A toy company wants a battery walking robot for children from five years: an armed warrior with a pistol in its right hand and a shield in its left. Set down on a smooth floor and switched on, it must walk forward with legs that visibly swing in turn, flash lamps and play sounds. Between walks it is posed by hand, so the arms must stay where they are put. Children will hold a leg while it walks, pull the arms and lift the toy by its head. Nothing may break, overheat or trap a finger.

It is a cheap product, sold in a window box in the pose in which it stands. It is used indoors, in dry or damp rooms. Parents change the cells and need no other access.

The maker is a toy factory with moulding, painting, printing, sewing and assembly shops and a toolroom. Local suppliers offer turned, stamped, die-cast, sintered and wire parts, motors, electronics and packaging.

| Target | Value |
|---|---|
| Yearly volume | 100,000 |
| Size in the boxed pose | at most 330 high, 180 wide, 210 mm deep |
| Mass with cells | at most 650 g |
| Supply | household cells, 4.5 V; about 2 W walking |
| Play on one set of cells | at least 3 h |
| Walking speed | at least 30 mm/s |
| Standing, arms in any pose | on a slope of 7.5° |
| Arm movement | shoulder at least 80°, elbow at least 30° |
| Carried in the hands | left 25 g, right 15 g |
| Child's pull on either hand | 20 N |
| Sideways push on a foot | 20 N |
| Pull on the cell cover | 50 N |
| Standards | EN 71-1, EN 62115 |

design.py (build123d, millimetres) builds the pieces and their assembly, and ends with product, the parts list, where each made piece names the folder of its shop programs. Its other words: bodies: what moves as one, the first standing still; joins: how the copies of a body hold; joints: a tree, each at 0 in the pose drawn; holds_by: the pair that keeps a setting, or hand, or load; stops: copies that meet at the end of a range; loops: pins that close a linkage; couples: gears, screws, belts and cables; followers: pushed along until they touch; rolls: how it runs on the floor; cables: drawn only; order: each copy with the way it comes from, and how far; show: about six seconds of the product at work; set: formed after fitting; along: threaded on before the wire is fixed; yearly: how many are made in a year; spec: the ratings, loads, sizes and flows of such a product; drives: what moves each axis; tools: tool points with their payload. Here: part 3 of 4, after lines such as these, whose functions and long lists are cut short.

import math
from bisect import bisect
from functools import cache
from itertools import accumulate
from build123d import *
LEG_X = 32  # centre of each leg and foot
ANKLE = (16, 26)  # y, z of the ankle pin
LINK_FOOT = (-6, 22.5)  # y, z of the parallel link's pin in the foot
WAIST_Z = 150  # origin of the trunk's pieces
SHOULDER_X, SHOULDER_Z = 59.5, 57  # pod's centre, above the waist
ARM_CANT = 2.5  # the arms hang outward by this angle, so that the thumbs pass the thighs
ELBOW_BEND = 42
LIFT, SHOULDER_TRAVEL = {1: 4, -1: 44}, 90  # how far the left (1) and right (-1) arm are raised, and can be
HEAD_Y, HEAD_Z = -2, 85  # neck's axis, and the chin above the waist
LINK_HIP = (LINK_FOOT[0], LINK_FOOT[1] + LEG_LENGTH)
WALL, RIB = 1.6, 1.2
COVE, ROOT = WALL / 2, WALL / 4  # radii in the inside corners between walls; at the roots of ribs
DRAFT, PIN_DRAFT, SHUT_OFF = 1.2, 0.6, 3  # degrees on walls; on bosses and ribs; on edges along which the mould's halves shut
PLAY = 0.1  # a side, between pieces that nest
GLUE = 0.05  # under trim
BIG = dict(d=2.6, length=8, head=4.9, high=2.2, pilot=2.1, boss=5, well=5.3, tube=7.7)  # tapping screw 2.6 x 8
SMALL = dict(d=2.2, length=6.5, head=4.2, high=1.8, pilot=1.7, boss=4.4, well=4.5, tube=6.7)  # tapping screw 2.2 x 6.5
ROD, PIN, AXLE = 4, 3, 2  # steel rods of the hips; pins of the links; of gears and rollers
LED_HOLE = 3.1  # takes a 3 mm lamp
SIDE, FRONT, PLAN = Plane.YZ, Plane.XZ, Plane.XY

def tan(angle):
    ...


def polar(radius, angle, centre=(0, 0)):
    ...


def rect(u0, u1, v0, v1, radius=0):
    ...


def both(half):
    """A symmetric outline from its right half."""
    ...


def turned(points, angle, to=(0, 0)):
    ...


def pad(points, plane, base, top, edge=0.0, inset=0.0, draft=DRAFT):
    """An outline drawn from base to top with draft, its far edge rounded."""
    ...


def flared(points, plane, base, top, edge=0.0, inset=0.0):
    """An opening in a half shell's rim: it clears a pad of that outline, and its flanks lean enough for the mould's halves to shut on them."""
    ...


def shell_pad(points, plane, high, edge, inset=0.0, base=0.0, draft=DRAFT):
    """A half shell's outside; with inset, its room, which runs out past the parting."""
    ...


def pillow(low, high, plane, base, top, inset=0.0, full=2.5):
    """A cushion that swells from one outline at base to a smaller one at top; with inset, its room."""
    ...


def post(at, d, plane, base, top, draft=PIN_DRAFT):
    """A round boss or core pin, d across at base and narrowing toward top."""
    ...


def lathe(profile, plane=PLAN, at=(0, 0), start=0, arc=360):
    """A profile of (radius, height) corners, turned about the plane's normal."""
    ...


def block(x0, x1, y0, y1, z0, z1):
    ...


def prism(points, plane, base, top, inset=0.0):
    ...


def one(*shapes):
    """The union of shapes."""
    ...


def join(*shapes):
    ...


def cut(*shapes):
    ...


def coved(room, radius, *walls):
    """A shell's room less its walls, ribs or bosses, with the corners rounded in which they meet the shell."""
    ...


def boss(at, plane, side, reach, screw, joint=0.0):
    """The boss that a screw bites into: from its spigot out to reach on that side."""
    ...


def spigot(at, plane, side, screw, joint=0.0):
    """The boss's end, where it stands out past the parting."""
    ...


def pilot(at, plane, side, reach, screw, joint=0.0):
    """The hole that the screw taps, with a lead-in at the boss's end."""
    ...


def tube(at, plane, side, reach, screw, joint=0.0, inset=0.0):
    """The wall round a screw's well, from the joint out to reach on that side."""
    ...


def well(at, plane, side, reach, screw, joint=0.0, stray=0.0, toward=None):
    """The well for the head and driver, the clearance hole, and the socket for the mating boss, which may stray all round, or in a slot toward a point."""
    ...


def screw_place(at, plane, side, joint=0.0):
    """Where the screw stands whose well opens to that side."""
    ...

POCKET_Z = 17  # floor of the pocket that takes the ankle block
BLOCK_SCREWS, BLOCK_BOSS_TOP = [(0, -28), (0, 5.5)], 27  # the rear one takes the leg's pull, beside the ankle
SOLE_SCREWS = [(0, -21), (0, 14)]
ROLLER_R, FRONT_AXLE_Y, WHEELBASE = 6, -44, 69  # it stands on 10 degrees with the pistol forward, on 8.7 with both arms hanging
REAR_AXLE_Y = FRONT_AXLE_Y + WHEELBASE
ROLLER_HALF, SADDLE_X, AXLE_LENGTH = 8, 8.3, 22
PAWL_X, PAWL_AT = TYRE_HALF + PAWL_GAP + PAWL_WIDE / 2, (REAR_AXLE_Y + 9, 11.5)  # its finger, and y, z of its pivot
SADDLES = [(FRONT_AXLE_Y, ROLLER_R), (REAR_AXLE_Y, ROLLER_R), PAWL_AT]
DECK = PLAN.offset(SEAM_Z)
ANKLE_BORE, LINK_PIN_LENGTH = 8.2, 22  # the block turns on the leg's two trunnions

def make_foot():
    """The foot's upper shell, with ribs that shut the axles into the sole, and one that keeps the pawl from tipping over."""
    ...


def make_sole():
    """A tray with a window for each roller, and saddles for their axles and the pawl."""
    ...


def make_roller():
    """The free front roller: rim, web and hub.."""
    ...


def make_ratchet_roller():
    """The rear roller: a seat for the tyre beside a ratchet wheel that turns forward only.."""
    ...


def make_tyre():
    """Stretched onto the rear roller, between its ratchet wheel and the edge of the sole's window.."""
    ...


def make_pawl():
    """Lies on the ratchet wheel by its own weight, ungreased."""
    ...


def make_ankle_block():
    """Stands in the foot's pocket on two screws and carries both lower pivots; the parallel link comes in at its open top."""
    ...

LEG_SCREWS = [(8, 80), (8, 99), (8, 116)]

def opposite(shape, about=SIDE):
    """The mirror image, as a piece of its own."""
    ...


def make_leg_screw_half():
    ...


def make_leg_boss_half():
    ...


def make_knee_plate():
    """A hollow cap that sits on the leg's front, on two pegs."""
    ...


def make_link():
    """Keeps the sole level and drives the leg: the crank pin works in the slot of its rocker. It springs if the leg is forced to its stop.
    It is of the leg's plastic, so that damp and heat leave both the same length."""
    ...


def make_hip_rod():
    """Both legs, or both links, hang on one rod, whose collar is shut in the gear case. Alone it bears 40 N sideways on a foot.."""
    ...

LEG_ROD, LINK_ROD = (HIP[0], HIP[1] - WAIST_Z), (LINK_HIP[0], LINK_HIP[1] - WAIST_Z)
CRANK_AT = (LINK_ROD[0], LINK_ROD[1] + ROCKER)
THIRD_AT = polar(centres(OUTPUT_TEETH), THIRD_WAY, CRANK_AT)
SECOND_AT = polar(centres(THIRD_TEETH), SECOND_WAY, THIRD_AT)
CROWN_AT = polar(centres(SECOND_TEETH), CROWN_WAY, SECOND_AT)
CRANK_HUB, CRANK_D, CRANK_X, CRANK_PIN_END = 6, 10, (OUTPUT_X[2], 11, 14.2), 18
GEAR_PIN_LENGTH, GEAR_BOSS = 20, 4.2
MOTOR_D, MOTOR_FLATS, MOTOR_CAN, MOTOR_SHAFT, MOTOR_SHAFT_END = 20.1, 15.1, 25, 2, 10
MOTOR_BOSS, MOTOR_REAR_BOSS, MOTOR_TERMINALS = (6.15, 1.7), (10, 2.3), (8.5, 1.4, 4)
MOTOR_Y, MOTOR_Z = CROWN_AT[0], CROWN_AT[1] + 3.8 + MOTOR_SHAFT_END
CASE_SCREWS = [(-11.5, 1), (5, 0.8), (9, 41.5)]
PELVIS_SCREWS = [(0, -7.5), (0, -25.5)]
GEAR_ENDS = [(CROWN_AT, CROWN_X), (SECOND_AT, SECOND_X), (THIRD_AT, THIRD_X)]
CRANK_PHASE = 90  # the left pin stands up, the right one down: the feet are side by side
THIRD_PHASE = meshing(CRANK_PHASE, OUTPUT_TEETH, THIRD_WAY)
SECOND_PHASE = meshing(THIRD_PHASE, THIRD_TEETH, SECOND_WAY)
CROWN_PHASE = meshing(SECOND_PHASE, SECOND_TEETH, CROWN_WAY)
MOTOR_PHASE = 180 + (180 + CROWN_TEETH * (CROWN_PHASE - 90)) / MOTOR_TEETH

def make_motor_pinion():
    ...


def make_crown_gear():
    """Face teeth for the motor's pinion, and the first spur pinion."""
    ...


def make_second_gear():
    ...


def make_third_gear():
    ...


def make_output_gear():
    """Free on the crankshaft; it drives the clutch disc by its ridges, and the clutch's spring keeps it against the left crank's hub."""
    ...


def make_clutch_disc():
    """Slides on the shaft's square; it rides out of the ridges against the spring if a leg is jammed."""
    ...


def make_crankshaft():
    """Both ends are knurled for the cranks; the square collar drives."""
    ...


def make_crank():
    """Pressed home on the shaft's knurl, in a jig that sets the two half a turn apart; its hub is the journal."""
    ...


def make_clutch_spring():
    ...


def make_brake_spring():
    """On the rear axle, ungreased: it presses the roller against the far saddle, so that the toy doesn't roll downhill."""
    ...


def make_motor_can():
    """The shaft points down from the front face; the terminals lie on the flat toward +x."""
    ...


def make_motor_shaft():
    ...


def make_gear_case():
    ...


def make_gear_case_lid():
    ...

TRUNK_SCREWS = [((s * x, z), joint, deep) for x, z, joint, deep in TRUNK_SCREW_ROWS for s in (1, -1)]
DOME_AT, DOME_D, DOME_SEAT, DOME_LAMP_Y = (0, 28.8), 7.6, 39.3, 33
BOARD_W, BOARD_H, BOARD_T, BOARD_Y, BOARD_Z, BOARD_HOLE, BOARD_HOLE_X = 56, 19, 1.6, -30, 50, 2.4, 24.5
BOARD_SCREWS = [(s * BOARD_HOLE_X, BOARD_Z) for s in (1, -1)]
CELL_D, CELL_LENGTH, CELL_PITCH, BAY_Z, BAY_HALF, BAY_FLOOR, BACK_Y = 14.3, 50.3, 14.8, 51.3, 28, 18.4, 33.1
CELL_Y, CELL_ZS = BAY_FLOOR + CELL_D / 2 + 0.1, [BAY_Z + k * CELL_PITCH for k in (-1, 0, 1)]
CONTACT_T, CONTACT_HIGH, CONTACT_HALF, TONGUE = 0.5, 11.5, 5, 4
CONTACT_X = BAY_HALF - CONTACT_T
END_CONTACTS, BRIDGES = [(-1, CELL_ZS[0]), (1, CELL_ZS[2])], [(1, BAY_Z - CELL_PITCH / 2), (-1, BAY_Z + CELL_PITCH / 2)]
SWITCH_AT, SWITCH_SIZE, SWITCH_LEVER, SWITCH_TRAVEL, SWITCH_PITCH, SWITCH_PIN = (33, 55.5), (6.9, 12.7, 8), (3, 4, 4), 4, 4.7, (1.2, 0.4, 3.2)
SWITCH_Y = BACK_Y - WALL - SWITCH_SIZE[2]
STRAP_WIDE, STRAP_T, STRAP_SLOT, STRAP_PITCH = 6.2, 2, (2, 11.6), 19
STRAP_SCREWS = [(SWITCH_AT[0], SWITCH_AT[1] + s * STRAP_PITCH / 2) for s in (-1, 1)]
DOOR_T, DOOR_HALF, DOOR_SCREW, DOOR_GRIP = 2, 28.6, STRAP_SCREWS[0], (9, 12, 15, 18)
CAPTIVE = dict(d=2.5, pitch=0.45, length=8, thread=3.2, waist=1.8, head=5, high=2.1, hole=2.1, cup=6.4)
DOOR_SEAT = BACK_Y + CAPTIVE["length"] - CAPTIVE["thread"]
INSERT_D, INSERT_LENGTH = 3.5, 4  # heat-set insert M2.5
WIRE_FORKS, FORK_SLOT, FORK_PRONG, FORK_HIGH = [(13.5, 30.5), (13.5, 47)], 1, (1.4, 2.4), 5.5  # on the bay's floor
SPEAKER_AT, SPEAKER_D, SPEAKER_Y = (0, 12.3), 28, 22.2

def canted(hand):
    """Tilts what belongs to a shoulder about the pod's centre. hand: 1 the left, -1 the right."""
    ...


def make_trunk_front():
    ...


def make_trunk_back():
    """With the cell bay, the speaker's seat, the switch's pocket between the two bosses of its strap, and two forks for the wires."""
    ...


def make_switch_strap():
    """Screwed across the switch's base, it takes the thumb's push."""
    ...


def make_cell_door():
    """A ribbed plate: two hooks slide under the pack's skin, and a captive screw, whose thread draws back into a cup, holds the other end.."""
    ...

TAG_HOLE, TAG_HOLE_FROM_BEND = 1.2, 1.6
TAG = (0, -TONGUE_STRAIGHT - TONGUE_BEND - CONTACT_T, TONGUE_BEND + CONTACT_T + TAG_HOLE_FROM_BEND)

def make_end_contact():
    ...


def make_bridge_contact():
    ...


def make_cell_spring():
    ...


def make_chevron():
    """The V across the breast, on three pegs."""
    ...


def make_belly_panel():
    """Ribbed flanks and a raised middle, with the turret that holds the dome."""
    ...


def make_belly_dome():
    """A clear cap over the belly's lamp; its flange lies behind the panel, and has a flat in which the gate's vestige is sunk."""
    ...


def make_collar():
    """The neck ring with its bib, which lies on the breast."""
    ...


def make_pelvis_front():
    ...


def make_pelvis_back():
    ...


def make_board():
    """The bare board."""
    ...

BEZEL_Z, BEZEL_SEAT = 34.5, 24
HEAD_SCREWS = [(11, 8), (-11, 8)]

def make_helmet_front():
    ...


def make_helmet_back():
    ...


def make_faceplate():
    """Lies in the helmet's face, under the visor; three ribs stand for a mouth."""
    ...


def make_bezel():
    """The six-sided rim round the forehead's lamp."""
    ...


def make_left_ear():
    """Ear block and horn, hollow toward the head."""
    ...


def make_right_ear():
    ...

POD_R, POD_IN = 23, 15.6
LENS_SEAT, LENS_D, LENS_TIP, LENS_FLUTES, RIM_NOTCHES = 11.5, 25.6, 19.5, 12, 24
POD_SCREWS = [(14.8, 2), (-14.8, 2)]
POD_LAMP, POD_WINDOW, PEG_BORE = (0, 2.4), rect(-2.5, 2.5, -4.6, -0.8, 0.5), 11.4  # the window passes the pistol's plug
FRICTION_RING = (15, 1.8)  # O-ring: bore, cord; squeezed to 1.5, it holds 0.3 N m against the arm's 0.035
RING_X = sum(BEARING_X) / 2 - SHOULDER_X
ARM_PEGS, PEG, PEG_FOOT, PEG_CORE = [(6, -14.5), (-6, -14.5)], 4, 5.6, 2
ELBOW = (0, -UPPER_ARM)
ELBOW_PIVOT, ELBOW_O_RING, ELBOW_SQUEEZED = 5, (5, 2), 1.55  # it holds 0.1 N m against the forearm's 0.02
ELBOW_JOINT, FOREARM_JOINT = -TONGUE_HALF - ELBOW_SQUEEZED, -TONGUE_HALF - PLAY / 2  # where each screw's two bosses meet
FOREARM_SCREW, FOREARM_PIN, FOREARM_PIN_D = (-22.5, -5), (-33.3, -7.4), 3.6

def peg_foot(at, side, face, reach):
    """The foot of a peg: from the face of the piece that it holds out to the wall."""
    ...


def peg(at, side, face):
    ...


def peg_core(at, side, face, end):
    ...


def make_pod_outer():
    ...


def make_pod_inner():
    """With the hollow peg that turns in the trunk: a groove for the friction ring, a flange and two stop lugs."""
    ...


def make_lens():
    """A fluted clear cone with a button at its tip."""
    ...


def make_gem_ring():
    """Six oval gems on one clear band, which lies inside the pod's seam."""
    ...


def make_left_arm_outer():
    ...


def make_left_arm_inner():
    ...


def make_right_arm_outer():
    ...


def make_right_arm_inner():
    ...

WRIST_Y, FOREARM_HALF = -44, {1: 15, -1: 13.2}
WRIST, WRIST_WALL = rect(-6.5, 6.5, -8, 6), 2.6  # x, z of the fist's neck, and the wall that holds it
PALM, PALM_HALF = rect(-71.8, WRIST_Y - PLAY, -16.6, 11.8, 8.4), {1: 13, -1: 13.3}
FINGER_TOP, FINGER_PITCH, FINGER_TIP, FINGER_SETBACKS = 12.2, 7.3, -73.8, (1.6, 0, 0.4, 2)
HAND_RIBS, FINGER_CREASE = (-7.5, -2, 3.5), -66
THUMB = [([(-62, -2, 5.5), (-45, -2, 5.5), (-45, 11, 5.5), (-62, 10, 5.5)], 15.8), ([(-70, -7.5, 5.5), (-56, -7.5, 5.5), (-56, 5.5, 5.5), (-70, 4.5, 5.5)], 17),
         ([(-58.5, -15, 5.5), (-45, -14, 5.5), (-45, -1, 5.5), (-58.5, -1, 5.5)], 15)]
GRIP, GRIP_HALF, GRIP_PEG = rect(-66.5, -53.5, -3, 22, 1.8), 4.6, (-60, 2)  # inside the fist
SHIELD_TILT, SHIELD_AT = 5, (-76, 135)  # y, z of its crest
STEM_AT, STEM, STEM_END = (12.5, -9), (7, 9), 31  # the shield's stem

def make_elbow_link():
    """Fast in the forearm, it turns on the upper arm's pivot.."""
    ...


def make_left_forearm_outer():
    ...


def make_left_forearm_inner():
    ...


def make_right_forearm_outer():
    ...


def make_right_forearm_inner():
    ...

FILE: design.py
def shoulder_place(hand):
    """hand: 1 the left, -1 the right."""
    return Pos(0, 0, WAIST_Z) * canted(hand) * Pos(hand * SHOULDER_X, 0, SHOULDER_Z) * Rot(-LIFT[hand], 0, 0)


def elbow_place(hand):
    return shoulder_place(hand) * Pos(0, *ELBOW) * Rot(90 - ELBOW_BEND, 0, 0)


# The stem lies in the canted arm's middle plane, and is turned on the shield so that this stands upright.
STEM_PLACE = Pos(0, 0, WAIST_Z) * canted(1) * Pos(SHOULDER_X, SHIELD_AT[0], SHIELD_AT[1] - WAIST_Z) * Rot(SHIELD_TILT, 0, 0)
SHIELD_PLACE = STEM_PLACE * Pos(0, 0, STEM_AT[1]) * Rot(0, ARM_CANT, 0) * Pos(-STEM_AT[0], 0, -STEM_AT[1])


def fist_bodies(side, inset=0.0):
    """Palm, wrist and, on the inner half, the thumb."""
    wrist = shell_pad(rect(WRIST_Y - 4, WRIST_Y + WRIST_WALL + 2.8 + 2 * inset, WRIST[0][1], WRIST[2][1]), SIDE, side * WRIST[1][0], 0, inset,
                      draft=SHUT_OFF)
    thumb = [shell_pad(points, SIDE, side * high, 4.9, inset) for points, high in THUMB if side < 0]
    return [shell_pad(PALM, SIDE, side * PALM_HALF[side], 7.6, inset), wrist, *thumb]


def fist_mouth(side, hand):
    """The right fist takes the pistol's grip, the left one the shield's stem."""
    if hand < 0:
        return flared(GRIP, SIDE, -side * 0.5, side * (GRIP_HALF + PLAY), 1, -PLAY)
    across, up = STEM
    taper = (STEM_END - 10) * tan(PIN_DRAFT)
    socket = pad([(y, STEM_AT[1] + s * (up / 2 + more)) for y, s, more in ((10, -1, taper), (STEM_END, -1, 0), (STEM_END, 1, 0), (10, 1, taper))], SIDE,
                 -side * 0.5, side * (across / 2 + taper), inset=-GLUE, draft=PIN_DRAFT)
    return elbow_place(1).inverse() * STEM_PLACE * socket


def fingers(side):
    """Four curled fingers, one above the other."""
    with BuildPart() as finger:
        join(prism([(-8, FINGER_TIP - 0.3, 3.6), (PALM_HALF[side] + 1, FINGER_TIP + 0.6, 9.5), (PALM_HALF[side] + 1, -55, 3.6), (-8, -55, 3.6)], PLAN, 0.9,
                   -FINGER_PITCH - 0.9))
        fillet(finger.edges().filter_by(Plane.XY), 3.4)
    stack = one(*[Pos(0, back, FINGER_TOP - k * FINGER_PITCH) * finger.part for k, back in enumerate(FINGER_SETBACKS)])
    stack = stack & pad(rect(-80, -50, FINGER_TOP - 4 * FINGER_PITCH, FINGER_TOP), SIDE, 0, 20, draft=3)
    crease = block(PALM_HALF[-1] - 0.3, 20, FINGER_CREASE - 0.3, FINGER_CREASE + 0.3, -20, FINGER_TOP - 3 * FINGER_PITCH)  # on the little finger
    return stack if side > 0 else (stack - crease).mirror(SIDE)


def fist_half(side, hand):
    if hand < 0:
        inner = [peg_foot(GRIP_PEG, side, GRIP_HALF, 18)]
    else:
        seat = pad(rect(STEM_END - 2, STEM_END + 1.3, STEM_AT[1] - 6, STEM_AT[1] + 6), SIDE, 0, side * 18, draft=-PIN_DRAFT)
        inner = [elbow_place(1).inverse() * STEM_PLACE * seat]
    with BuildPart() as fist:
        for body in (*fist_bodies(side), fingers(side)):
            join(body)
        join(pad(rect(WRIST_Y + WRIST_WALL + 0.3, WRIST_Y + WRIST_WALL + 3, WRIST[0][1] - 2, WRIST[2][1] + 2), SIDE, 0, side * (WRIST[1][0] + 2),
                 draft=PIN_DRAFT))
        if side > 0:
            join(*[pad(rect(-64, -50, z - 2, z + 2, 1.8), SIDE, PALM_HALF[1] - 2.2, PALM_HALF[1] + 1.6, 1) for z in HAND_RIBS])
        cut(one(*fist_bodies(side, WALL)).cut(*inner))
        cut(fist_mouth(side, hand))
        if hand < 0:
            join(peg(GRIP_PEG, side, GRIP_HALF))
            cut(peg_core(GRIP_PEG, side, GRIP_HALF, 10))
    return fist.part


def make_left_fist_outer():
    return fist_half(1, 1)


def make_left_fist_inner():
    return fist_half(-1, 1)


def make_right_fist_outer():
    return opposite(fist_half(1, -1))


def make_right_fist_inner():
    return opposite(fist_half(-1, -1))


MUZZLE_Y, BARREL_Z, BARREL_D, BARREL_Y, LOWER_LENS_Z = -116, 35, 12.4, (-114.3, -70.9), 26.3
BARREL_RIBS = range(77, 103, 5)
MUZZLE_LENSES = [(BARREL_Z, 6.4), (LOWER_LENS_Z, 4.6)]
MUZZLE, MUZZLE_ROUND = rect(MUZZLE_Y, -107, 18, 45), rect(-7, 7, 21, 42, 6)
FOREND = rect(-110, -72, 20.8, 31, 2.7)
RECEIVER = [(-75, 18.5, 1.8), (-55, 18.5, 1.8), (-51, 23, 2), (-38, 23, 2), (-37, 42.5, 2), (-75, 42.5, 1.8)]
SCOPE, SCOPE_ROUND = [(-70, 36), (-61, 49), (-31, 49), (-29.5, 39), (-34, 36)], rect(-4.7, 4.7, 36.5, 46.3, 4.4)
DRUM, DRUM_FACE, DRUM_HALF = rect(-67, -40.5, 24, 37.5, 6), rect(-57, -46, 28.5, 33, 2), 10.3
SIGHT, FIN = [(-115, 40.5), (-113.5, 46), (-110, 46), (-108, 40.5)], [(-102, 22), (-101, 11), (-91, 11), (-83, 22)]
SCOPE_RINGS, FIN_LINE = (-44.5, -35), [(-95.3, 12), (-94.8, 12), (-95.8, 20), (-96.3, 20)]
PISTOL_SCREWS, PISTOL_LAMP_Y = [(-102, 24.9), (-56, 39.2)], -69.5
FOREND_WEB = turned(rect(-1.5, 1.5, -3.5, 0), 0, PISTOL_SCREWS[0])  # joins the front boss to the forend's floor


def pistol_bodies(side, inset=0.0):
    rounded = [shell_pad(points, SIDE, side * 9, 0, inset) & prism(round_, FRONT, 20, 120, inset)
               for points, round_ in ((MUZZLE, MUZZLE_ROUND), (SCOPE, SCOPE_ROUND))]
    return [shell_pad(RECEIVER, SIDE, side * 7.2, 1.3, inset), shell_pad(FOREND, SIDE, side * 6.3, 2.4, inset), *rounded,
            shell_pad(GRIP, SIDE, side * GRIP_HALF, 1, inset), pillow(DRUM, DRUM_FACE, SIDE, 0, side * DRUM_HALF, inset)]


def pistol_notches():
    """Seats for the barrel, both muzzle lenses and the lamp, and the wires' way out of the grip."""
    return [post((0, BARREL_Z), BARREL_D - 1.2, FRONT, -BARREL_Y[0], -BARREL_Y[1] - PLAY, 0), post((0, BARREL_Z), BARREL_D + 0.3, FRONT, 107.2, 74.9, 0),
            *[post((0, z), d + PLAY, FRONT, 112, 118, 0) for z, d in MUZZLE_LENSES], post((0, BARREL_Z), LED_HOLE, FRONT, 66, 73, 0),
            post((0, GRIP_PEG[0] + 2), 4, PLAN, -5, 0, 0)]


def pistol_half(side):
    inner = [(tube if side > 0 else boss)(at, SIDE, side, 12, SMALL) for at in PISTOL_SCREWS]
    inner.append(pad(rect(PISTOL_LAMP_Y - RIB, PISTOL_LAMP_Y, 31, 45), SIDE, 0, side * 12, draft=-PIN_DRAFT))
    if side < 0:
        inner.append(pad(FOREND_WEB, SIDE, 0, side * 12, draft=-PIN_DRAFT))
    with BuildPart() as pistol:
        for body in pistol_bodies(side):
            join(body)
        join(pad(SIGHT, SIDE, 0, side * 1.6), pad(FIN, SIDE, 0, side * 2.2, 0.6),
             *[post(at, SMALL["tube"], SIDE, 0, side * high) for at, high in zip(PISTOL_SCREWS, (6.4, 7.3))])
        cut(pad(rect(-69, -53, 28.6, 32.4, 1.2), SIDE, side * (DRUM_HALF - 1.4), side * 12, draft=-10), prism(FIN_LINE, SIDE, side * 1.9, side * 3))
        cut(*[pad(rect(y - 0.25, y + 0.25, 42.8, 50), SIDE, -side, side * 6, draft=-PIN_DRAFT) - prism(SCOPE_ROUND, FRONT, 20, 120, 0.3) for y in SCOPE_RINGS])
        cut(one(*pistol_bodies(side, 1.4)).cut(*inner, pad(rect(-69, -52, 27.5, 33.5), SIDE, side * (DRUM_HALF - 2.7), side * 12, draft=-10)))
        cut(*pistol_notches(), post(GRIP_PEG, PEG + 2 * PLAY, SIDE, side * 2, side * 6, 0))
        if side > 0:
            cut(*[well(at, SIDE, side, 12, SMALL) for at in PISTOL_SCREWS])
        else:
            join(*[spigot(at, SIDE, side, SMALL) for at in PISTOL_SCREWS])
            cut(*[pilot(at, SIDE, side, 5.2, SMALL) for at in PISTOL_SCREWS])
    return pistol.part


def make_pistol_screw_half():
    return pistol_half(1)


def make_pistol_boss_half():
    return pistol_half(-1)


def make_barrel():
    """A ribbed clear tube with both muzzle lenses at its front; its back end stands against the lamp's wall."""
    front, back, r = -BARREL_Y[0], -BARREL_Y[1], BARREL_D / 2
    ribs = [p for h in BARREL_RIBS for p in ((r - 0.7, h - 0.6), (r, h + 0.4, 1.5), (r, h + 3, 1.5), (r - 0.7, h + 4))]
    (_, upper), (_, lower) = MUZZLE_LENSES
    tip = -MUZZLE_Y + 0.4
    with BuildPart() as barrel:
        join(lathe([(r - 2, back), (r - 0.7, back), *ribs, (r - 0.7, front - 0.1), (upper / 2, front), (upper / 2, tip, 1.5), (1, tip + 0.2), (0, tip + 0.2),
                    (0, front + 1), (1.6, front + 1), (1.7, front - 1.6), (r - 2.45, front - 1.6)], FRONT, (0, BARREL_Z), 90))
        join(lathe([(0, front - 1.4), (lower / 2, front - 1.4), (lower / 2, tip, 1.2), (0.6, tip + 0.15), (0, tip + 0.15)], FRONT, (0, LOWER_LENS_Z), 90))
        join(block(-1.2, 1.2, 1.2 - front, 0.2 - front, LOWER_LENS_Z, BARREL_Z - r + 1.5))
    return barrel.part


# ---------------------------------------------------------------- shield (origin at its crest; it faces -y)
SHIELD = both([(18, -60, 3), (28.5, -22, 60), (31, 0, 60), (28.5, 22, 60), (18, 60, 3)])
SHIELD_FIELD = both([(6, 9.5), (15, 12.5, 1), (21.8, 32, 1), (15, 54.5, 2.5)])
SHIELD_STUD = [(24.5, 9.5, 2), (32, 7.5, 2), (31.5, 22.5, 2.5), (24, 19.5, 2)]
SHIELD_BOSS, SHIELD_BARS, SHIELD_WALL, SHIELD_RIM = 22.5, (-3.6, 0, 3.6), 1.9, 4
SHIELD_EDGE, STUD_EDGE = 0.8, 1.2
SHIELD_CURVE = (260, 80)  # radii up and across
SHIELD_RIB, SHIELD_RIB_Y, SHIELD_RIB_REACH = 1.1, 8, (26, 45)  # ribs on its back, across and up


def shield_body(inset=0.0):
    """All that lies behind the face, moved in by inset."""
    up, across = (radius - inset for radius in SHIELD_CURVE)
    wires = []
    for z in range(-80, 81, 20):
        arc = Edge.make_three_point_arc(*[(*polar(across, a, (0, SHIELD_CURVE[0] - math.sqrt(up**2 - z**2) + across)), z) for a in (-130, -90, -50)])
        wires.append(Wire([arc, *Wire.make_polygon([arc @ 1, ((arc @ 1).X, 60, z), ((arc @ 0).X, 60, z), arc @ 0], close=False).edges()]))
    return Solid.make_loft(wires)


def blended(body, radius):
    """With the edge of its curved face rounded."""
    return body.fillet(radius, min(body.faces(), key=lambda face: face.normal_at().Y).edges())


def make_shield():
    """A dished plate with two sunk fields, a round boss, studs and bars; its hollow stem is glued into the left fist."""
    across, up = STEM
    stem = turned(rect(-across / 2, across / 2, -up / 2, up / 2, 1.5), ARM_CANT, STEM_AT)
    (wide, high), half = SHIELD_RIB_REACH, SHIELD_RIB / 2
    ribs = [rect(u - half, u + half, -high, high, 0.5) for u in (STEM_AT[0] + s * (across / 2 - 1) for s in (1, -1))]
    ribs += [rect(-wide, wide, v - half, v + half, 0.5) for v in (STEM_AT[1] + s * (up / 2 - 1) for s in (1, -1))]
    studs = [[(s * u, t * v, r) for u, v, r in SHIELD_STUD] for s in (1, -1) for t in (1, -1)]
    room = blended(shield_body(SHIELD_WALL) & pad(SHIELD, FRONT, -25, 5, inset=WALL - 0.3), COVE) + shield_body(SHIELD_RIM)
    with BuildPart() as shield:
        join(blended(shield_body() & pad(SHIELD, FRONT, -25, 5, inset=-0.3), SHIELD_EDGE))
        cut(*[pad([(u, t * v, *r) for u, v, *r in SHIELD_FIELD], FRONT, -20, 5, draft=-DRAFT) - shield_body(0.6) for t in (1, -1)])
        join(*[blended(pad(stud, FRONT, -20, 5, inset=-0.3) & shield_body(-1.5), STUD_EDGE) for stud in studs])
        join(*[pad(rect(s * 19.5, s * 28.8, v - 1.1, v + 1.1, 1), FRONT, -15, 5) & shield_body(-0.8) for s in (1, -1) for v in SHIELD_BARS])
        join(lathe([(0, -1.5), (SHIELD_BOSS / 2, -1.5), (SHIELD_BOSS / 2 - 0.2, 1.2, 0.5), (SHIELD_BOSS / 2 - 1.5, 1.2, 0.5), (SHIELD_BOSS / 2 - 1.8, 0.3),
                    (0, 0.9)], FRONT))
        cut(coved(room, ROOT, *[pad(rib, FRONT, -SHIELD_RIB_Y, 0, draft=-PIN_DRAFT) for rib in ribs]))
        join(pad(stem, FRONT, -STEM_END, 0, draft=-PIN_DRAFT) & shield_body(1))
        cut(pad(stem, FRONT, -STEM_END - 1, -5, inset=RIB, draft=PIN_DRAFT))
    return shield.part


# ---------------------------------------------------------------- bought parts
LED_LEADS, LED_LEAD_LENGTH, SLEEVE_LENGTH = 2.54, 4, 7


def pan_screw(screw, shank):
    head, high = screw["head"] / 2, screw["high"]
    with BuildPart() as made:
        join(lathe([(0, -screw["length"]), *shank, (head, 0), (head, 0.55 * high), (0.67 * head, high), (0, high)]))
        with Locations((0, 0, high)):  # cross recess
            Box(head, 0.5, high, mode=Mode.SUBTRACT)
            Box(0.5, head, high, mode=Mode.SUBTRACT)
    return made.part


def tapping_screw(screw):
    r, length = screw["d"] / 2, screw["length"]
    return pan_screw(screw, [(0.25, -length), (r, 0.8 * screw["d"] - length), (r, 0)])


def make_screw():
    return tapping_screw(BIG)


def make_small_screw():
    return tapping_screw(SMALL)


def make_door_screw():
    r, waist, tip = CAPTIVE["d"] / 2, CAPTIVE["waist"] / 2, -CAPTIVE["length"]
    return pan_screw(CAPTIVE, [(waist, tip), (r, tip + r - waist), (r, tip + CAPTIVE["thread"]), (waist, tip + CAPTIVE["thread"]), (waist, 0)])


def make_door_insert():
    with BuildPart() as insert:
        with BuildSketch():
            Circle(INSERT_D / 2)
            Circle(CAPTIVE["d"] / 2, mode=Mode.SUBTRACT)
        extrude(amount=-INSERT_LENGTH)
    return insert.part


def dowel(d, length):
    with BuildPart() as pin:
        Cylinder(d / 2, length, align=(Align.CENTER, Align.CENTER, Align.MIN))
        chamfer(pin.edges().filter_by(GeomType.CIRCLE), 0.1 * d)
    return pin.part


def make_gear_pin():
    return dowel(AXLE, GEAR_PIN_LENGTH)


def make_axle():
    return dowel(AXLE, AXLE_LENGTH)


def make_link_pin():
    return dowel(PIN, LINK_PIN_LENGTH)


def o_ring(bore, cord):
    with BuildPart() as ring:
        Torus((bore + cord) / 2, cord / 2)
    return ring.part


def make_shoulder_ring():
    return o_ring(*FRICTION_RING)


def make_elbow_ring():
    return o_ring(*ELBOW_O_RING)


def make_lamp():
    with BuildPart() as lamp:
        join(lathe([(0, 0), (1.9, 0), (1.9, 1), (1.5, 1), (1.5, 5.16, 1.4), (0, 5.16)]))
        with Locations((LED_LEADS / 2, 0, 0), (-LED_LEADS / 2, 0, 0)):
            Box(0.46, 0.5, LED_LEAD_LENGTH, align=(Align.CENTER, Align.CENTER, Align.MAX))
    return lamp.part


def make_sleeve():
    """Shrunk over one lead of a lamp and the end of its wire, to part the two joints and take their pull."""
    with BuildPart() as sleeve:
        with BuildSketch():
            Circle(WIRE / 2 + 0.35)
            Circle(WIRE / 2 + 0.05, mode=Mode.SUBTRACT)
        extrude(amount=-SLEEVE_LENGTH)
    return sleeve.part


def make_cell():
    r, shoulder = CELL_D / 2, CELL_LENGTH - 1.2
    with BuildPart() as cell:
        join(lathe([(0, 0), (r, 0, 0.5), (r, shoulder, 0.5), (2.55, shoulder), (2.55, CELL_LENGTH), (0, CELL_LENGTH)]))
    return cell.part


def make_switch_body():
    """A steel frame crimped over a laminate base."""
    wide, long, high = SWITCH_SIZE
    with BuildPart() as body:
        add([block(-long / 2, long / 2, -wide / 2, wide / 2, 0.8, high), block(0.2 - long / 2, long / 2 - 0.2, 0.2 - wide / 2, wide / 2 - 0.2, 0, 0.8)])
        with Locations((0, 0, high)):
            Box(SWITCH_LEVER[1] + SWITCH_TRAVEL, SWITCH_LEVER[0] + 0.2, 2, mode=Mode.SUBTRACT)
        with GridLocations(SWITCH_PITCH, 1, 3, 1):
            Box(*SWITCH_PIN, align=(Align.CENTER, Align.CENTER, Align.MAX))
    return body.part


def make_switch_lever():
    wide, long, out = SWITCH_LEVER
    with BuildPart() as lever:
        with Locations((-SWITCH_TRAVEL / 2, 0, SWITCH_SIZE[2] - 0.95)):
            Box(long, wide, out + 0.95, align=(Align.CENTER, Align.CENTER, Align.MIN))
    return lever.part


FUSE_D, FUSE_T, FUSE_PITCH, FUSE_LEAD, FUSE_LEADS = 6.9, 3, 5.08, 0.5, (4.5, 2.5)  # its leads as clipped


def make_fuse():
    """The long lead is soldered into the plus contact's tag, so that no wire is unfused."""
    middle = FUSE_LEADS[0] + FUSE_D / 2
    with BuildPart() as fuse:
        with BuildSketch(FRONT):
            with Locations((FUSE_PITCH / 2, middle)):
                Circle(FUSE_D / 2)
        extrude(amount=FUSE_T / 2, both=True)
        fillet(fuse.edges().filter_by(GeomType.CIRCLE), 0.8)
        join(*[post((k * FUSE_PITCH, 0), FUSE_LEAD, PLAN, FUSE_LEADS[0] - long, middle, 0) for k, long in enumerate(FUSE_LEADS)])
    return fuse.part


# JST PH and ZH, top entry: pitch, the socket's length beyond its outer pins, its width, its height, its middle's offset from the pins, the height when mated.
PH = dict(pitch=2, ends=3.9, wide=4.5, high=6, offset=0.55, mated=8)
ZH = dict(pitch=1.5, ends=3, wide=3.5, high=4.5, offset=0.45, mated=5.6)
SOCKET_WALL, SOCKET_FLOOR, PLUG_KEY, PLUG_GRIP = 0.5, 1.2, 1.2, 0.02
# Series, ways, and the middle of the row of pins in the board's own x and y. All lie beside the gear case, open to the back
SOCKETS = {"supply": (PH, 4, (-17.5, -4.5)), "motor": (PH, 2, (-15.5, 5.7)), "left shoulder": (ZH, 2, (-23.5, 6.4)), "head": (ZH, 2, (15, 6.4)),
           "right shoulder": (ZH, 2, (23.5, 6.4)), "pistol": (ZH, 2, (15, -5.6)), "belly": (ZH, 2, (23.5, -5.6))}
LAMP_SOCKETS = list(SOCKETS)[2:]


def housing(name, inset, low, high):
    series, ways, _ = SOCKETS[name]
    long, wide = (series["pitch"] * (ways - 1) + series["ends"]) / 2 - inset, series["wide"] / 2 - inset
    return block(-long, long, -wide - series["offset"], wide - series["offset"], low, high)


def plug(name):
    """It holds by friction; a rib on one side keys it, and the fingers take it by its rim."""
    series = SOCKETS[name][0]
    with BuildPart() as made:
        add([housing(name, SOCKET_WALL - PLUG_GRIP, SOCKET_FLOOR, series["mated"]), housing(name, 0.1, series["mated"] - 0.8, series["mated"]),
             block(-PLUG_KEY / 2, PLUG_KEY / 2, 0, series["wide"] / 2 - series["offset"] - 0.1, SOCKET_FLOOR + 1, series["mated"])])
    return made.part


def socket(name):
    series = SOCKETS[name][0]
    with BuildPart() as made:
        join(housing(name, 0, 0, series["high"]))
        cut(housing(name, SOCKET_WALL, SOCKET_FLOOR, series["mated"]), block(-PLUG_KEY / 2, PLUG_KEY / 2, 0, series["wide"], SOCKET_FLOOR + 1, series["mated"]))
    return made.part


def make_supply_socket():
    return socket("supply")


def make_supply_plug():
    return plug("supply")


def make_motor_socket():
    return socket("motor")


def make_motor_plug():
    return plug("motor")


def make_lamp_socket():
    return socket("head")


def make_lamp_plug():
    return plug("head")


SPEAKER_H = 5  # depth over all
SPEAKER_RIM = 2  # width of the gasket on the rim
SPEAKER_RIM_H = 0.6  # gasket thickness
SPEAKER_TRAY = 2.6  # basket depth, rim to floor
SPEAKER_FLOOR = 22  # diameter of the basket's floor
SPEAKER_CUP = 13.5  # magnet cup diameter
SPEAKER_VENT = 2.2  # vents in the floor
SPEAKER_TAGS, SPEAKER_TAG_Z = [(s * SPEAKER_CUP / 10, -(SPEAKER_FLOOR + SPEAKER_CUP) / 4) for s in (1, -1)], -SPEAKER_TRAY - 1.3

def make_speaker_basket():
    a, b, g = SPEAKER_D / 2 - SPEAKER_RIM - 0.8, SPEAKER_FLOOR / 2, -SPEAKER_RIM_H
    with BuildPart() as basket:
        with BuildSketch(Plane.XZ):  # 0.5 mm sheet, pressed to a tray with a flat rim
            with BuildLine():
                Polyline((0, -SPEAKER_TRAY), (b, -SPEAKER_TRAY), (a, g), (SPEAKER_D / 2, g), (SPEAKER_D / 2, g - 0.5), (a + 0.5, g - 0.5),
                         (b + 0.4, -SPEAKER_TRAY - 0.5), (0, -SPEAKER_TRAY - 0.5), close=True)
            make_face()
        revolve(axis=Axis.Z)
        with PolarLocations((SPEAKER_CUP + SPEAKER_FLOOR) / 4, 6):
            Cylinder(SPEAKER_VENT / 2, 100, mode=Mode.SUBTRACT)
        with Locations((0, 0, -SPEAKER_H)):
            Cylinder(SPEAKER_CUP / 2, SPEAKER_H - SPEAKER_TRAY, align=(Align.CENTER, Align.CENTER, Align.MIN))  # the magnet in its cup
        fillet(basket.edges().group_by(Axis.Z)[0], 0.5)
    return basket.part


def make_speaker_cone():
    a, g, c = SPEAKER_D / 2 - SPEAKER_RIM, -SPEAKER_RIM_H, SPEAKER_CUP * 0.36
    roll, low = 0.07 * SPEAKER_D, -SPEAKER_TRAY + 0.6
    with BuildPart() as cone:
        with BuildSketch(Plane.XZ):  # rim, roll, cone and dome: one curve drawn twice, 0.25 mm apart
            with BuildLine():
                for up in (0, 0.25):
                    Line((a - 0.02, g + up), (a - 0.8, g + up))
                    ThreePointArc((a - 0.8, g + up), (a - 0.8 - roll / 2, g + up + 0.1 * roll), (a - 0.8 - roll, g + up))
                    Line((a - 0.8 - roll, g + up), (c, low + up))
                    ThreePointArc((c, low + up), (c / 2, low + up + 0.19 * c), (0, low + up + 0.25 * c))
                Line((a - 0.02, g), (a - 0.02, g + 0.25))
                Line((0, low + 0.25 * c), (0, low + 0.25 * c + 0.25))
            make_face()
        revolve(axis=Axis.Z)
    return cone.part


def make_speaker_gasket():
    with BuildPart() as gasket:
        Cylinder(SPEAKER_D / 2, SPEAKER_RIM_H, align=(Align.CENTER, Align.CENTER, Align.MAX))
        Cylinder(SPEAKER_D / 2 - SPEAKER_RIM, SPEAKER_RIM_H, align=(Align.CENTER, Align.CENTER, Align.MAX), mode=Mode.SUBTRACT)
    return gasket.part


def make_speaker_terminals():
    wide = (SPEAKER_FLOOR - SPEAKER_CUP) / 2 - 0.6
    with BuildPart() as terminals:
        with Locations((0, -(SPEAKER_FLOOR + SPEAKER_CUP) / 4, -SPEAKER_TRAY - 0.5)):
            Box(SPEAKER_CUP * 0.38, wide, 0.6, align=(Align.CENTER, Align.CENTER, Align.MAX))
        with Locations((-SPEAKER_CUP * 0.1, -(SPEAKER_FLOOR + SPEAKER_CUP) / 4, -SPEAKER_TRAY - 1.1),
                       (SPEAKER_CUP * 0.1, -(SPEAKER_FLOOR + SPEAKER_CUP) / 4, -SPEAKER_TRAY - 1.1)):
            Cylinder(min(wide, SPEAKER_CUP * 0.2) * 0.4, 0.2, align=(Align.CENTER, Align.CENTER, Align.MAX))  # solder
    return terminals.part


# ---------------------------------------------------------------- places
HANDS = (1, -1)  # left, right
TRUNK = Pos(0, 0, WAIST_Z)
HEAD = TRUNK * Pos(0, HEAD_Y, HEAD_Z)
LEGS = [Pos(hand * LEG_X, 0, 0) for hand in HANDS]
SHOULDERS, ELBOWS = [shoulder_place(hand) for hand in HANDS], [elbow_place(hand) for hand in HANDS]
PODS = [place * Rot(0, 0, 90 - 90 * hand) for place, hand in zip(SHOULDERS, HANDS)]
MOTOR = TRUNK * Pos(0, MOTOR_Y, MOTOR_Z)


def facing(at, way, across=None):
    """A place whose z points along way."""
    return Location(Plane(at, across or ((0, 1, 0) if way[0] else (1, 0, 0)), way))


def along_x(at, length):
    """A pin of that length, centred on the plane x = 0."""
    return facing((-length / 2, *at), (1, 0, 0))


def shaft_place(at, phase):
    return TRUNK * Pos(0, *at) * Rot(phase, 0, 0)


def contact_place(side, z):
    return TRUNK * facing((side * BAY_HALF, BAY_FLOOR, z), (-side, 0, 0), (0, 0, side))


CELL_WAYS = (1, -1, 1)  # the way that each cell's plus points
BOARD = TRUNK * facing((0, BOARD_Y, BOARD_Z), (0, 1, 0), (-1, 0, 0))
HEADERS = {name: BOARD * Pos(*at, BOARD_T) for name, (_, _, at) in SOCKETS.items()}
SWITCH = TRUNK * facing((SWITCH_AT[0], SWITCH_Y, SWITCH_AT[1]), (0, 1, 0), (0, 0, 1))
FUSE = contact_place(*END_CONTACTS[1]) * facing((0, TAG[1] + CONTACT_T, TAG[2] - (TAG_HOLE - FUSE_LEAD) / 2 + 0.02), (0, -1, 0), (-1, 0, 0))
SPEAKER = TRUNK * facing((SPEAKER_AT[0], SPEAKER_Y, SPEAKER_AT[1]), (0, 1, 0), (0, 0, -1))
RED_LAMPS = [HEAD * facing((0, WALL + 1 - BEZEL_SEAT, BEZEL_Z), (0, -1, 0)), TRUNK * facing((DOME_AT[0], 5 - DOME_LAMP_Y, DOME_AT[1]), (0, -1, 0))]
GREEN_LAMPS = [*[pod * facing((-POD_IN - 1, *POD_LAMP), (1, 0, 0)) for pod in PODS], ELBOWS[1] * facing((0, PISTOL_LAMP_Y + 1, BARREL_Z), (0, -1, 0))]


def spot(place, *point):
    return tuple(round(v, 2) for v in (place * Pos(*point)).position)


def named(piece, first, last=None):
    return [f"{piece}-{k}" for k in range(first, (last or first) + 1)]


# ---------------------------------------------------------------- wiring
WIRE = 0.9  # 28 AWG
# y, z of the slack in the back's four leads, which lets the back lie open while they are plugged in. It hangs high over the left shelf.
SLACK_X, SLACK = 22.2, [(-12, 46.5), (-8, 53), (-8, 67), (-2.5, 73.5), (3, 67)]


def wire(colour, *stations):
    """A wire through stations (body, point); at each it heads from the one before to the one after. One without a body only steers."""
    spots = [Vector(point) for _, point in stations]
    legs = [(b - a).normalized() for a, b in zip(spots, spots[1:])]
    ways = [(come + go).normalized() for come, go in zip(legs[:1] + legs, legs + legs[-1:])]
    through = [[body, [round(v, 2) for v in at], [round(v, 2) for v in way]] for (body, _), at, way in zip(stations, spots, ways) if body]
    return {"d": WIRE, "finish": f"{colour} plastic", "through": through}


def from_plug(name, pin):
    """Out of one way of a plug. Of a pair, pin 1 is plus."""
    series, ways, _ = SOCKETS[name]
    return [(body, spot(HEADERS[name], (pin - (ways + 1) / 2) * series["pitch"], 0, series["mated"] + h)) for body, h in (("trunk", 0), (None, 4))]


def to_lamp(body, lamp, s, sleeved=False):
    """Onto one of a lamp's leads, straight through its sleeve if it has one."""
    behind = [(None, SLEEVE_LENGTH + 1), (body, SLEEVE_LENGTH)] if sleeved else [(None, LED_LEAD_LENGTH + 2)]
    return [(on, spot(lamp, s * LED_LEADS / 2, 0, -h)) for on, h in (*behind, (body, LED_LEAD_LENGTH))]


def run(body, place, *points):
    return [(body, spot(place, *point)) for point in points]


def to_back(pin):
    """The supply plug's pins are minus, plus, and the speaker's pair."""
    return [*from_plug("supply", pin), *run("trunk", TRUNK, *[(SLACK_X - pin, y, z) for y, z in SLACK])]


def wiring():
    wires = []
    for pin, s, colour in ((1, 1, "red"), (2, -1, "black")):
        t = s * 0.5
        wires.append(wire(colour, *from_plug("head", pin),
                          *run("trunk", TRUNK, (-15 + t, -14.5, 61), (-13.5 + t, -10, 70 - t), (-6 + t, -5.5, 73.5 - t), (t, -3, 79)),
                          *run("trunk", HEAD, (t, -1, 10), (t, -4, 26), (t, -10, 33.5)), *to_lamp("trunk", RED_LAMPS[0], s)))
        wires.append(wire(colour, *from_plug("belly", pin),
                          *run("trunk", TRUNK, (-25.5 + t, -16, 40), (-25.5 + t, -18, 33 + t), (-16, -20.5, 31 + t), (s * 1.3 - 7, -20.2, 30.2 + s * 0.7),
                               (s * 1.3 - 2.2, -20.8, 29.2 + t)), to_lamp("trunk", RED_LAMPS[1], s)[1]))
        wires.append(wire(colour, *from_plug("left shoulder", pin), *run("trunk", TRUNK, (23.5 + t, -13, 54), (24.5 + t, -5 - t, 54), (29, -s * 1.2, 58)),
                          *to_lamp("left arm", GREEN_LAMPS[0], -s, True)))
        wires.append(wire(colour, *from_plug("right shoulder", pin),
                          *run("trunk", TRUNK, (-22.5 + t, -13, 60), (-22.5 + t, -4 + t, 62), (-28, 1.4 + s * 0.9, 59 - s * 0.7)),
                          *to_lamp("right arm", GREEN_LAMPS[1], -s, True)))
        wires.append(wire(colour, *from_plug("pistol", pin), *run("trunk", TRUNK, (-16 + t, -12, 45.5), (-21 + t, -5 + t, 49), (-29, -2.2 + t, 53.5)),
                          *run("right arm", SHOULDERS[1], (22, t, -2.7), (15, t, -2.7), (9, t, -2.7), (2.5, t, -4.5), (1, t, -10),
                               (1.5 - t * 1.4, 5.5 + t, -20), (2 - t * 1.4, -5.5 + t, -29), (2.1, -7.5 + t, -38)),
                          *run("right forearm", ELBOWS[1], (2.1, -8 + t, -2 - t), (2.1, -14, -2 - t), (2.1, -22.5, -t), (2.1, -32, -0.5 - t),
                               (1.4 + t, -38.5, -1.5 - t), (t, -44, -2.5), (t, -48.5, -4.5), (t, -52.5, -9.5), (t, -57.3, -8.2), (t, -58, -2),
                               (t * 2, -57.5, 26), (t * 2.4, -57.8, 32.5)),
                          *to_lamp("right forearm", GREEN_LAMPS[2], s, True)))
        wires.append(wire(colour, *from_plug("motor", pin),
                          *run("trunk", MOTOR, (15.5 + s * 0.8, -6 + s, 15), (15.5 + t, s * 3 - 0.5, 19.5), (13, s * 3, 22.7),
                               (MOTOR_FLATS / 2 + MOTOR_TERMINALS[1], s * 3, MOTOR_CAN - 2))))
        # The speaker's pair is pressed into both forks, and goes down behind the shelf.
        (x, low), (_, high) = WIRE_FORKS
        y = BAY_FLOOR - WALL - 1.3 + t
        wires.append(wire(colour, *to_back(pin + 2),
                          *run("trunk", TRUNK, (18.5 + t, 4, 60), (15.5 + t, 10 + t, 56.5), (x, y - 0.3, high + 5), (x, y, high), (x, y, low),
                               (x - t, y, 22), (x - 0.6 - t, 16.2, 14.3 + s * 1.5)),
                          *run("trunk", SPEAKER, (*SPEAKER_TAGS[s > 0], SPEAKER_TAG_Z))))
    wires.append(wire("black", *to_back(1), *run("trunk", TRUNK, (20, 7.5, 62.5), (12, 11, 61), (-10, 11, 56), (-22, 8, 47), (-25.6, 10.5, 39)),
                      *run("trunk", contact_place(*END_CONTACTS[0]), TAG)))
    wires.append(wire("red", *to_back(2), *run("trunk", TRUNK, (20.7, 3.5, 58), (25, 6, 53), (31.5, 10, 54), (33, 15, 55.5)),
                      *run("trunk", SWITCH, (0, 0, -SWITCH_PIN[2]))))
    wires.append(wire("red", *run("trunk", FUSE, (FUSE_PITCH, 0, FUSE_LEADS[0] - FUSE_LEADS[1])), *run("trunk", TRUNK, (29.5, 14.6, 60.7), (32.6, 16.8, 60.3)),
                      *run("trunk", SWITCH, (SWITCH_PITCH, 0, -SWITCH_PIN[2]))))
    return wires


if __name__ == "__main__":
    foot, sole, roller, ratchet_roller, tyre, pawl, ankle_block = make_foot(), make_sole(), make_roller(), make_ratchet_roller(), make_tyre(), make_pawl(), make_ankle_block()
    leg_screw_half, leg_boss_half, knee_plate, link, hip_rod, crank = make_leg_screw_half(), make_leg_boss_half(), make_knee_plate(), make_link(), make_hip_rod(), make_crank()
    pod_outer, pod_inner, lens, gem_ring, elbow_link = make_pod_outer(), make_pod_inner(), make_lens(), make_gem_ring(), make_elbow_link()
    end_contact, bridge_contact, cell_spring, cell, lamp = make_end_contact(), make_bridge_contact(), make_cell_spring(), make_cell(), make_lamp()
    screw, small_screw, axle, gear_pin, link_pin = make_screw(), make_small_screw(), make_axle(), make_gear_pin(), make_link_pin()
    shoulder_ring, elbow_ring, sleeve, lamp_socket, lamp_plug = make_shoulder_ring(), make_elbow_ring(), make_sleeve(), make_lamp_socket(), make_lamp_plug()
    brake_spring = make_brake_spring()
    assembly = Compound(children=[
        TRUNK * make_trunk_front(),  # Trunk front-1
        TRUNK * make_trunk_back(),  # Trunk back-1
        TRUNK * make_cell_door(),  # Cell door-1
        TRUNK * make_chevron(),  # Chevron-1
        TRUNK * make_collar(),  # Collar-1
        TRUNK * make_belly_panel(),  # Belly panel-1
        TRUNK * Pos(DOME_AT[0], -DOME_SEAT, DOME_AT[1]) * make_belly_dome(),  # Belly dome-1
        TRUNK * make_pelvis_front(),  # Pelvis front-1
        TRUNK * make_pelvis_back(),  # Pelvis back-1
        HEAD * make_helmet_front(),  # Helmet front-1
        HEAD * make_helmet_back(),  # Helmet back-1
        HEAD * make_faceplate(),  # Faceplate-1
        HEAD * Pos(0, -BEZEL_SEAT, BEZEL_Z) * make_bezel(),  # Bezel-1
        HEAD * make_left_ear(),  # Left ear-1
        HEAD * make_right_ear(),  # Right ear-1
        TRUNK * make_gear_case(),  # Gear case-1
        TRUNK * make_gear_case_lid(),  # Gear case lid-1
        MOTOR * make_motor_can(),  # Motor can-1
        MOTOR * make_motor_shaft(),  # Motor shaft-1
        MOTOR * Pos(0, 0, -MOTOR_SHAFT_END) * Rot(0, 0, MOTOR_PHASE) * make_motor_pinion(),  # Motor pinion-1
        shaft_place(CROWN_AT, CROWN_PHASE) * make_crown_gear(),  # Crown gear-1
        shaft_place(SECOND_AT, SECOND_PHASE) * make_second_gear(),  # Second gear-1
        shaft_place(THIRD_AT, THIRD_PHASE) * make_third_gear(),  # Third gear-1
        shaft_place(CRANK_AT, CRANK_PHASE) * make_output_gear(),  # Output gear-1
        shaft_place(CRANK_AT, CRANK_PHASE) * make_clutch_disc(),  # Clutch disc-1
        shaft_place(CRANK_AT, CRANK_PHASE) * make_crankshaft(),  # Crankshaft-1
        TRUNK * facing((-CRANK_X[0], *CRANK_AT), (1, 0, 0)) * make_clutch_spring(),  # Clutch spring-1
        *[shaft_place(CRANK_AT, CRANK_PHASE) * Rot(0, 0, turn) * crank for turn in (0, 180)],  # Crank
        *[TRUNK * along_x(at, GEAR_PIN_LENGTH) * gear_pin for at, _ in GEAR_ENDS],  # Gear pin
        *[TRUNK * along_x(at, 0) * hip_rod for at in (LEG_ROD, LINK_ROD)],  # Hip rod
        *[leg * leg_screw_half for leg in LEGS],  # Leg screw half
        *[leg * leg_boss_half for leg in LEGS],  # Leg boss half
        *[leg * knee_plate for leg in LEGS],  # Knee plate
        *[leg * Pos(0, *LINK_HIP) * Rot(0, 0, turn) * link for leg, turn in zip(LEGS, (0, 180))],  # Link
        *[leg * ankle_block for leg in LEGS],  # Ankle block
        *[leg * along_x(LINK_FOOT, LINK_PIN_LENGTH) * link_pin for leg in LEGS],  # Link pin
        *[leg * foot for leg in LEGS],  # Foot
        *[leg * sole for leg in LEGS],  # Sole
        *[leg * Pos(0, FRONT_AXLE_Y, ROLLER_R) * roller for leg in LEGS],  # Roller
        *[leg * Pos(0, REAR_AXLE_Y, ROLLER_R) * ratchet_roller for leg in LEGS],  # Ratchet roller
        *[leg * Pos(0, REAR_AXLE_Y, ROLLER_R) * tyre for leg in LEGS],  # Tyre
        *[leg * facing((PLAY - SADDLE_X, REAR_AXLE_Y, ROLLER_R), (1, 0, 0)) * brake_spring for leg in LEGS],  # Brake spring
        *[leg * Pos(0, *PAWL_AT) * pawl for leg in LEGS],  # Pawl
        *[leg * along_x(at, AXLE_LENGTH) * axle for leg in LEGS for at in SADDLES[:2]],  # Axle
        *[pod * pod_outer for pod in PODS],  # Pod outer
        *[pod * pod_inner for pod in PODS],  # Pod inner
        *[pod * gem_ring for pod in PODS],  # Gem ring
        *[pod * Pos(LENS_SEAT, 0, 0) * lens for pod in PODS],  # Lens
        *[pod * facing((RING_X, 0, 0), (1, 0, 0)) * shoulder_ring for pod in PODS],  # Shoulder ring
        *[pod * facing((ELBOW_JOINT + ELBOW_SQUEEZED / 2, *ELBOW), (1, 0, 0)) * elbow_ring for pod in PODS],  # Elbow ring
        *[elbow * elbow_link for elbow in ELBOWS],  # Elbow link
        SHOULDERS[0] * make_left_arm_outer(),  # Left arm outer-1
        SHOULDERS[0] * make_left_arm_inner(),  # Left arm inner-1
        SHOULDERS[1] * make_right_arm_outer(),  # Right arm outer-1
        SHOULDERS[1] * make_right_arm_inner(),  # Right arm inner-1
        ELBOWS[0] * make_left_forearm_outer(),  # Left forearm outer-1
        ELBOWS[0] * make_left_forearm_inner(),  # Left forearm inner-1
        ELBOWS[1] * make_right_forearm_outer(),  # Right forearm outer-1
        ELBOWS[1] * make_right_forearm_inner(),  # Right forearm inner-1
        ELBOWS[0] * make_left_fist_outer(),  # Left fist outer-1
        ELBOWS[0] * make_left_fist_inner(),  # Left fist inner-1
        ELBOWS[1] * make_right_fist_outer(),  # Right fist outer-1
        ELBOWS[1] * make_right_fist_inner(),  # Right fist inner-1
        ELBOWS[1] * make_pistol_screw_half(),  # Pistol screw half-1
        ELBOWS[1] * make_pistol_boss_half(),  # Pistol boss half-1
        ELBOWS[1] * make_barrel(),  # Barrel-1
        SHIELD_PLACE * make_shield(),  # Shield-1
        BOARD * make_board(),  # Board-1
        HEADERS["supply"] * make_supply_socket(),  # Supply socket-1
        HEADERS["supply"] * make_supply_plug(),  # Supply plug-1
        HEADERS["motor"] * make_motor_socket(),  # Motor socket-1
        HEADERS["motor"] * make_motor_plug(),  # Motor plug-1
        *[HEADERS[name] * lamp_socket for name in LAMP_SOCKETS],  # Lamp socket
        *[HEADERS[name] * lamp_plug for name in LAMP_SOCKETS],  # Lamp plug
        FUSE * make_fuse(),  # Fuse-1
        SPEAKER * make_speaker_basket(),  # Speaker basket-1
        SPEAKER * make_speaker_cone(),  # Speaker cone-1
        SPEAKER * make_speaker_gasket(),  # Speaker gasket-1
        SPEAKER * make_speaker_terminals(),  # Speaker terminals-1
        SWITCH * make_switch_body(),  # Switch body-1
        SWITCH * make_switch_lever(),  # Switch lever-1
        SWITCH * make_switch_strap(),  # Switch strap-1
        *[place * lamp for place in RED_LAMPS],  # Red lamp
        *[place * lamp for place in GREEN_LAMPS],  # Green lamp
        *[place * Pos(s * LED_LEADS / 2, 0, 0) * sleeve for place in GREEN_LAMPS for s in (1, -1)],  # Wire sleeve
        *[contact_place(*at) * end_contact for at in END_CONTACTS],  # End contact
        *[contact_place(*at) * bridge_contact for at in BRIDGES],  # Bridge contact
        *[TRUNK * facing((-way * CONTACT_X, CELL_Y, z), (way, 0, 0)) * cell_spring for way, z in zip(CELL_WAYS, CELL_ZS)],  # Cell spring
        *[TRUNK * facing((way * (CONTACT_X - CELL_LENGTH), CELL_Y, z), (way, 0, 0)) * cell for way, z in zip(CELL_WAYS, CELL_ZS)],  # Cell
        *[leg * screw_place(at, DECK, -1) * screw for leg in LEGS for at in SOLE_SCREWS],  # Screw
        *[leg * facing((*BLOCK_SCREWS[0], POCKET_Z - WALL), (0, 0, -1)) * screw for leg in LEGS],  # Screw
        *[leg * screw_place(at, SIDE, 1) * screw for leg in LEGS for at in LEG_SCREWS],  # Screw
        *[TRUNK * screw_place(at, SIDE, 1) * screw for at in CASE_SCREWS],  # Screw
        *[TRUNK * screw_place(at, FRONT, -1, joint) * screw for at, joint, _ in TRUNK_SCREWS],  # Screw
        *[HEAD * screw_place(at, FRONT, -1) * screw for at in HEAD_SCREWS],  # Screw
        *[leg * facing((*BLOCK_SCREWS[1], POCKET_Z - WALL), (0, 0, -1)) * screw for leg in LEGS],  # Screw
        *[leg * screw_place(ANKLE, SIDE, 1) * screw for leg in LEGS],  # Screw
        *[pod * screw_place(ELBOW, SIDE, -1, ELBOW_JOINT) * small_screw for pod in PODS],  # Small screw
        *[elbow * screw_place(FOREARM_SCREW, SIDE, -hand, hand * FOREARM_JOINT) * small_screw for elbow, hand in zip(ELBOWS, HANDS)],  # Small screw
        *[pod * screw_place(at, SIDE, -1) * small_screw for pod in PODS for at in POD_SCREWS],  # Small screw
        *[ELBOWS[1] * screw_place(at, SIDE, 1) * small_screw for at in PISTOL_SCREWS],  # Small screw
        *[TRUNK * screw_place(at, FRONT, -1) * small_screw for at in PELVIS_SCREWS],  # Small screw
        *[TRUNK * facing((x, BOARD_Y + BOARD_T, z), (0, 1, 0)) * small_screw for x, z in BOARD_SCREWS],  # Small screw
        *[TRUNK * facing((x, SWITCH_Y - STRAP_T, z), (0, -1, 0)) * small_screw for x, z in STRAP_SCREWS],  # Small screw
        TRUNK * facing((DOOR_SCREW[0], BACK_Y, DOOR_SCREW[1]), (0, 1, 0)) * make_door_insert(),  # Door insert-1
        TRUNK * facing((DOOR_SCREW[0], DOOR_SEAT, DOOR_SCREW[1]), (0, 1, 0)) * make_door_screw(),  # Door screw-1
    ])


# ---------------------------------------------------------------- the product
RED, GOLD, PALE_GOLD, SILVER = "#8a1523 plastic", "#cfa544 paint", "#cbbf9c paint", "#cfd0d3 paint"
GREEN, WHITE, BLACK = "#1fb43a clear", "white plastic", "black plastic"
ACETAL, NYLON = "acetal (POM)", "PA6"
MADE = [
    ("ABS", RED, ["Trunk front", "Trunk back", "Cell door", "Pelvis front", "Pelvis back", "Helmet front", "Helmet back", "Leg screw half", "Leg boss half",
                  "Foot", "Sole", "Pod outer", "Pod inner",
                  "Left forearm outer", "Left forearm inner", "Right forearm outer", "Right forearm inner", "Pistol screw half", "Pistol boss half", "Shield"]),
    ("ABS", GOLD, ["Left ear", "Right ear", "Ankle block", "Left fist outer", "Left fist inner", "Right fist outer", "Right fist inner"]),
    ("ABS", PALE_GOLD, ["Faceplate", "Belly panel", "Knee plate"]),
    ("ABS", SILVER, ["Chevron", "Collar", "Bezel", "Left arm outer", "Left arm inner", "Right arm outer", "Right arm inner"]),
    ("ABS", "#24408e plastic", ["Gear case", "Gear case lid", "Switch strap"]),
    ("ABS", WHITE, ["Link"]),
    ("PC", GREEN, ["Lens", "Gem ring", "Barrel"]),
    ("PC", "#b3202c clear", ["Belly dome"]),
    (ACETAL, WHITE, ["Motor pinion", "Second gear", "Output gear", "Crank", "Roller", "Ratchet roller"]),
    (NYLON, WHITE, ["Crown gear", "Third gear", "Clutch disc", "Pawl"]),
    ("PA6-GF30", BLACK, ["Elbow link"]),
    ("TPE", "black rubber", ["Tyre"]),
    ("cold-heading steel C10C", "zinc steel", ["Crankshaft"]),
    ("bolt steel 23MnB4", "zinc steel", ["Hip rod"]),
    ("brass C260", "nickel", ["End contact", "Bridge contact"]),
    ("spring steel", "nickel", ["Cell spring"]),
    ("stainless steel 304", "steel", ["Clutch spring", "Brake spring"]),
    ("FR4", "green", ["Board"]),
]
BENT_OVER, SPRUNG_CONTACTS = ["End contact", "Bridge contact"], ["End contact-1", "Bridge contact-1", "Bridge contact-2"]
MOTOR_TORQUE, MOTOR_RPM = 0.0008, 6200  # at best efficiency
MOTOR_NAME = "small brushed DC motor 130, 4.5 V, 8250 rpm, 0.8 A stalled, knurled shaft"
SWITCH_NAME = "slide switch SPDT, 12.7 x 6.9, 4 mm travel, lever 4, 3 A"
SPEAKER_NAME = "small loudspeaker 28 x 5, 32 ohm, 0.25 W"
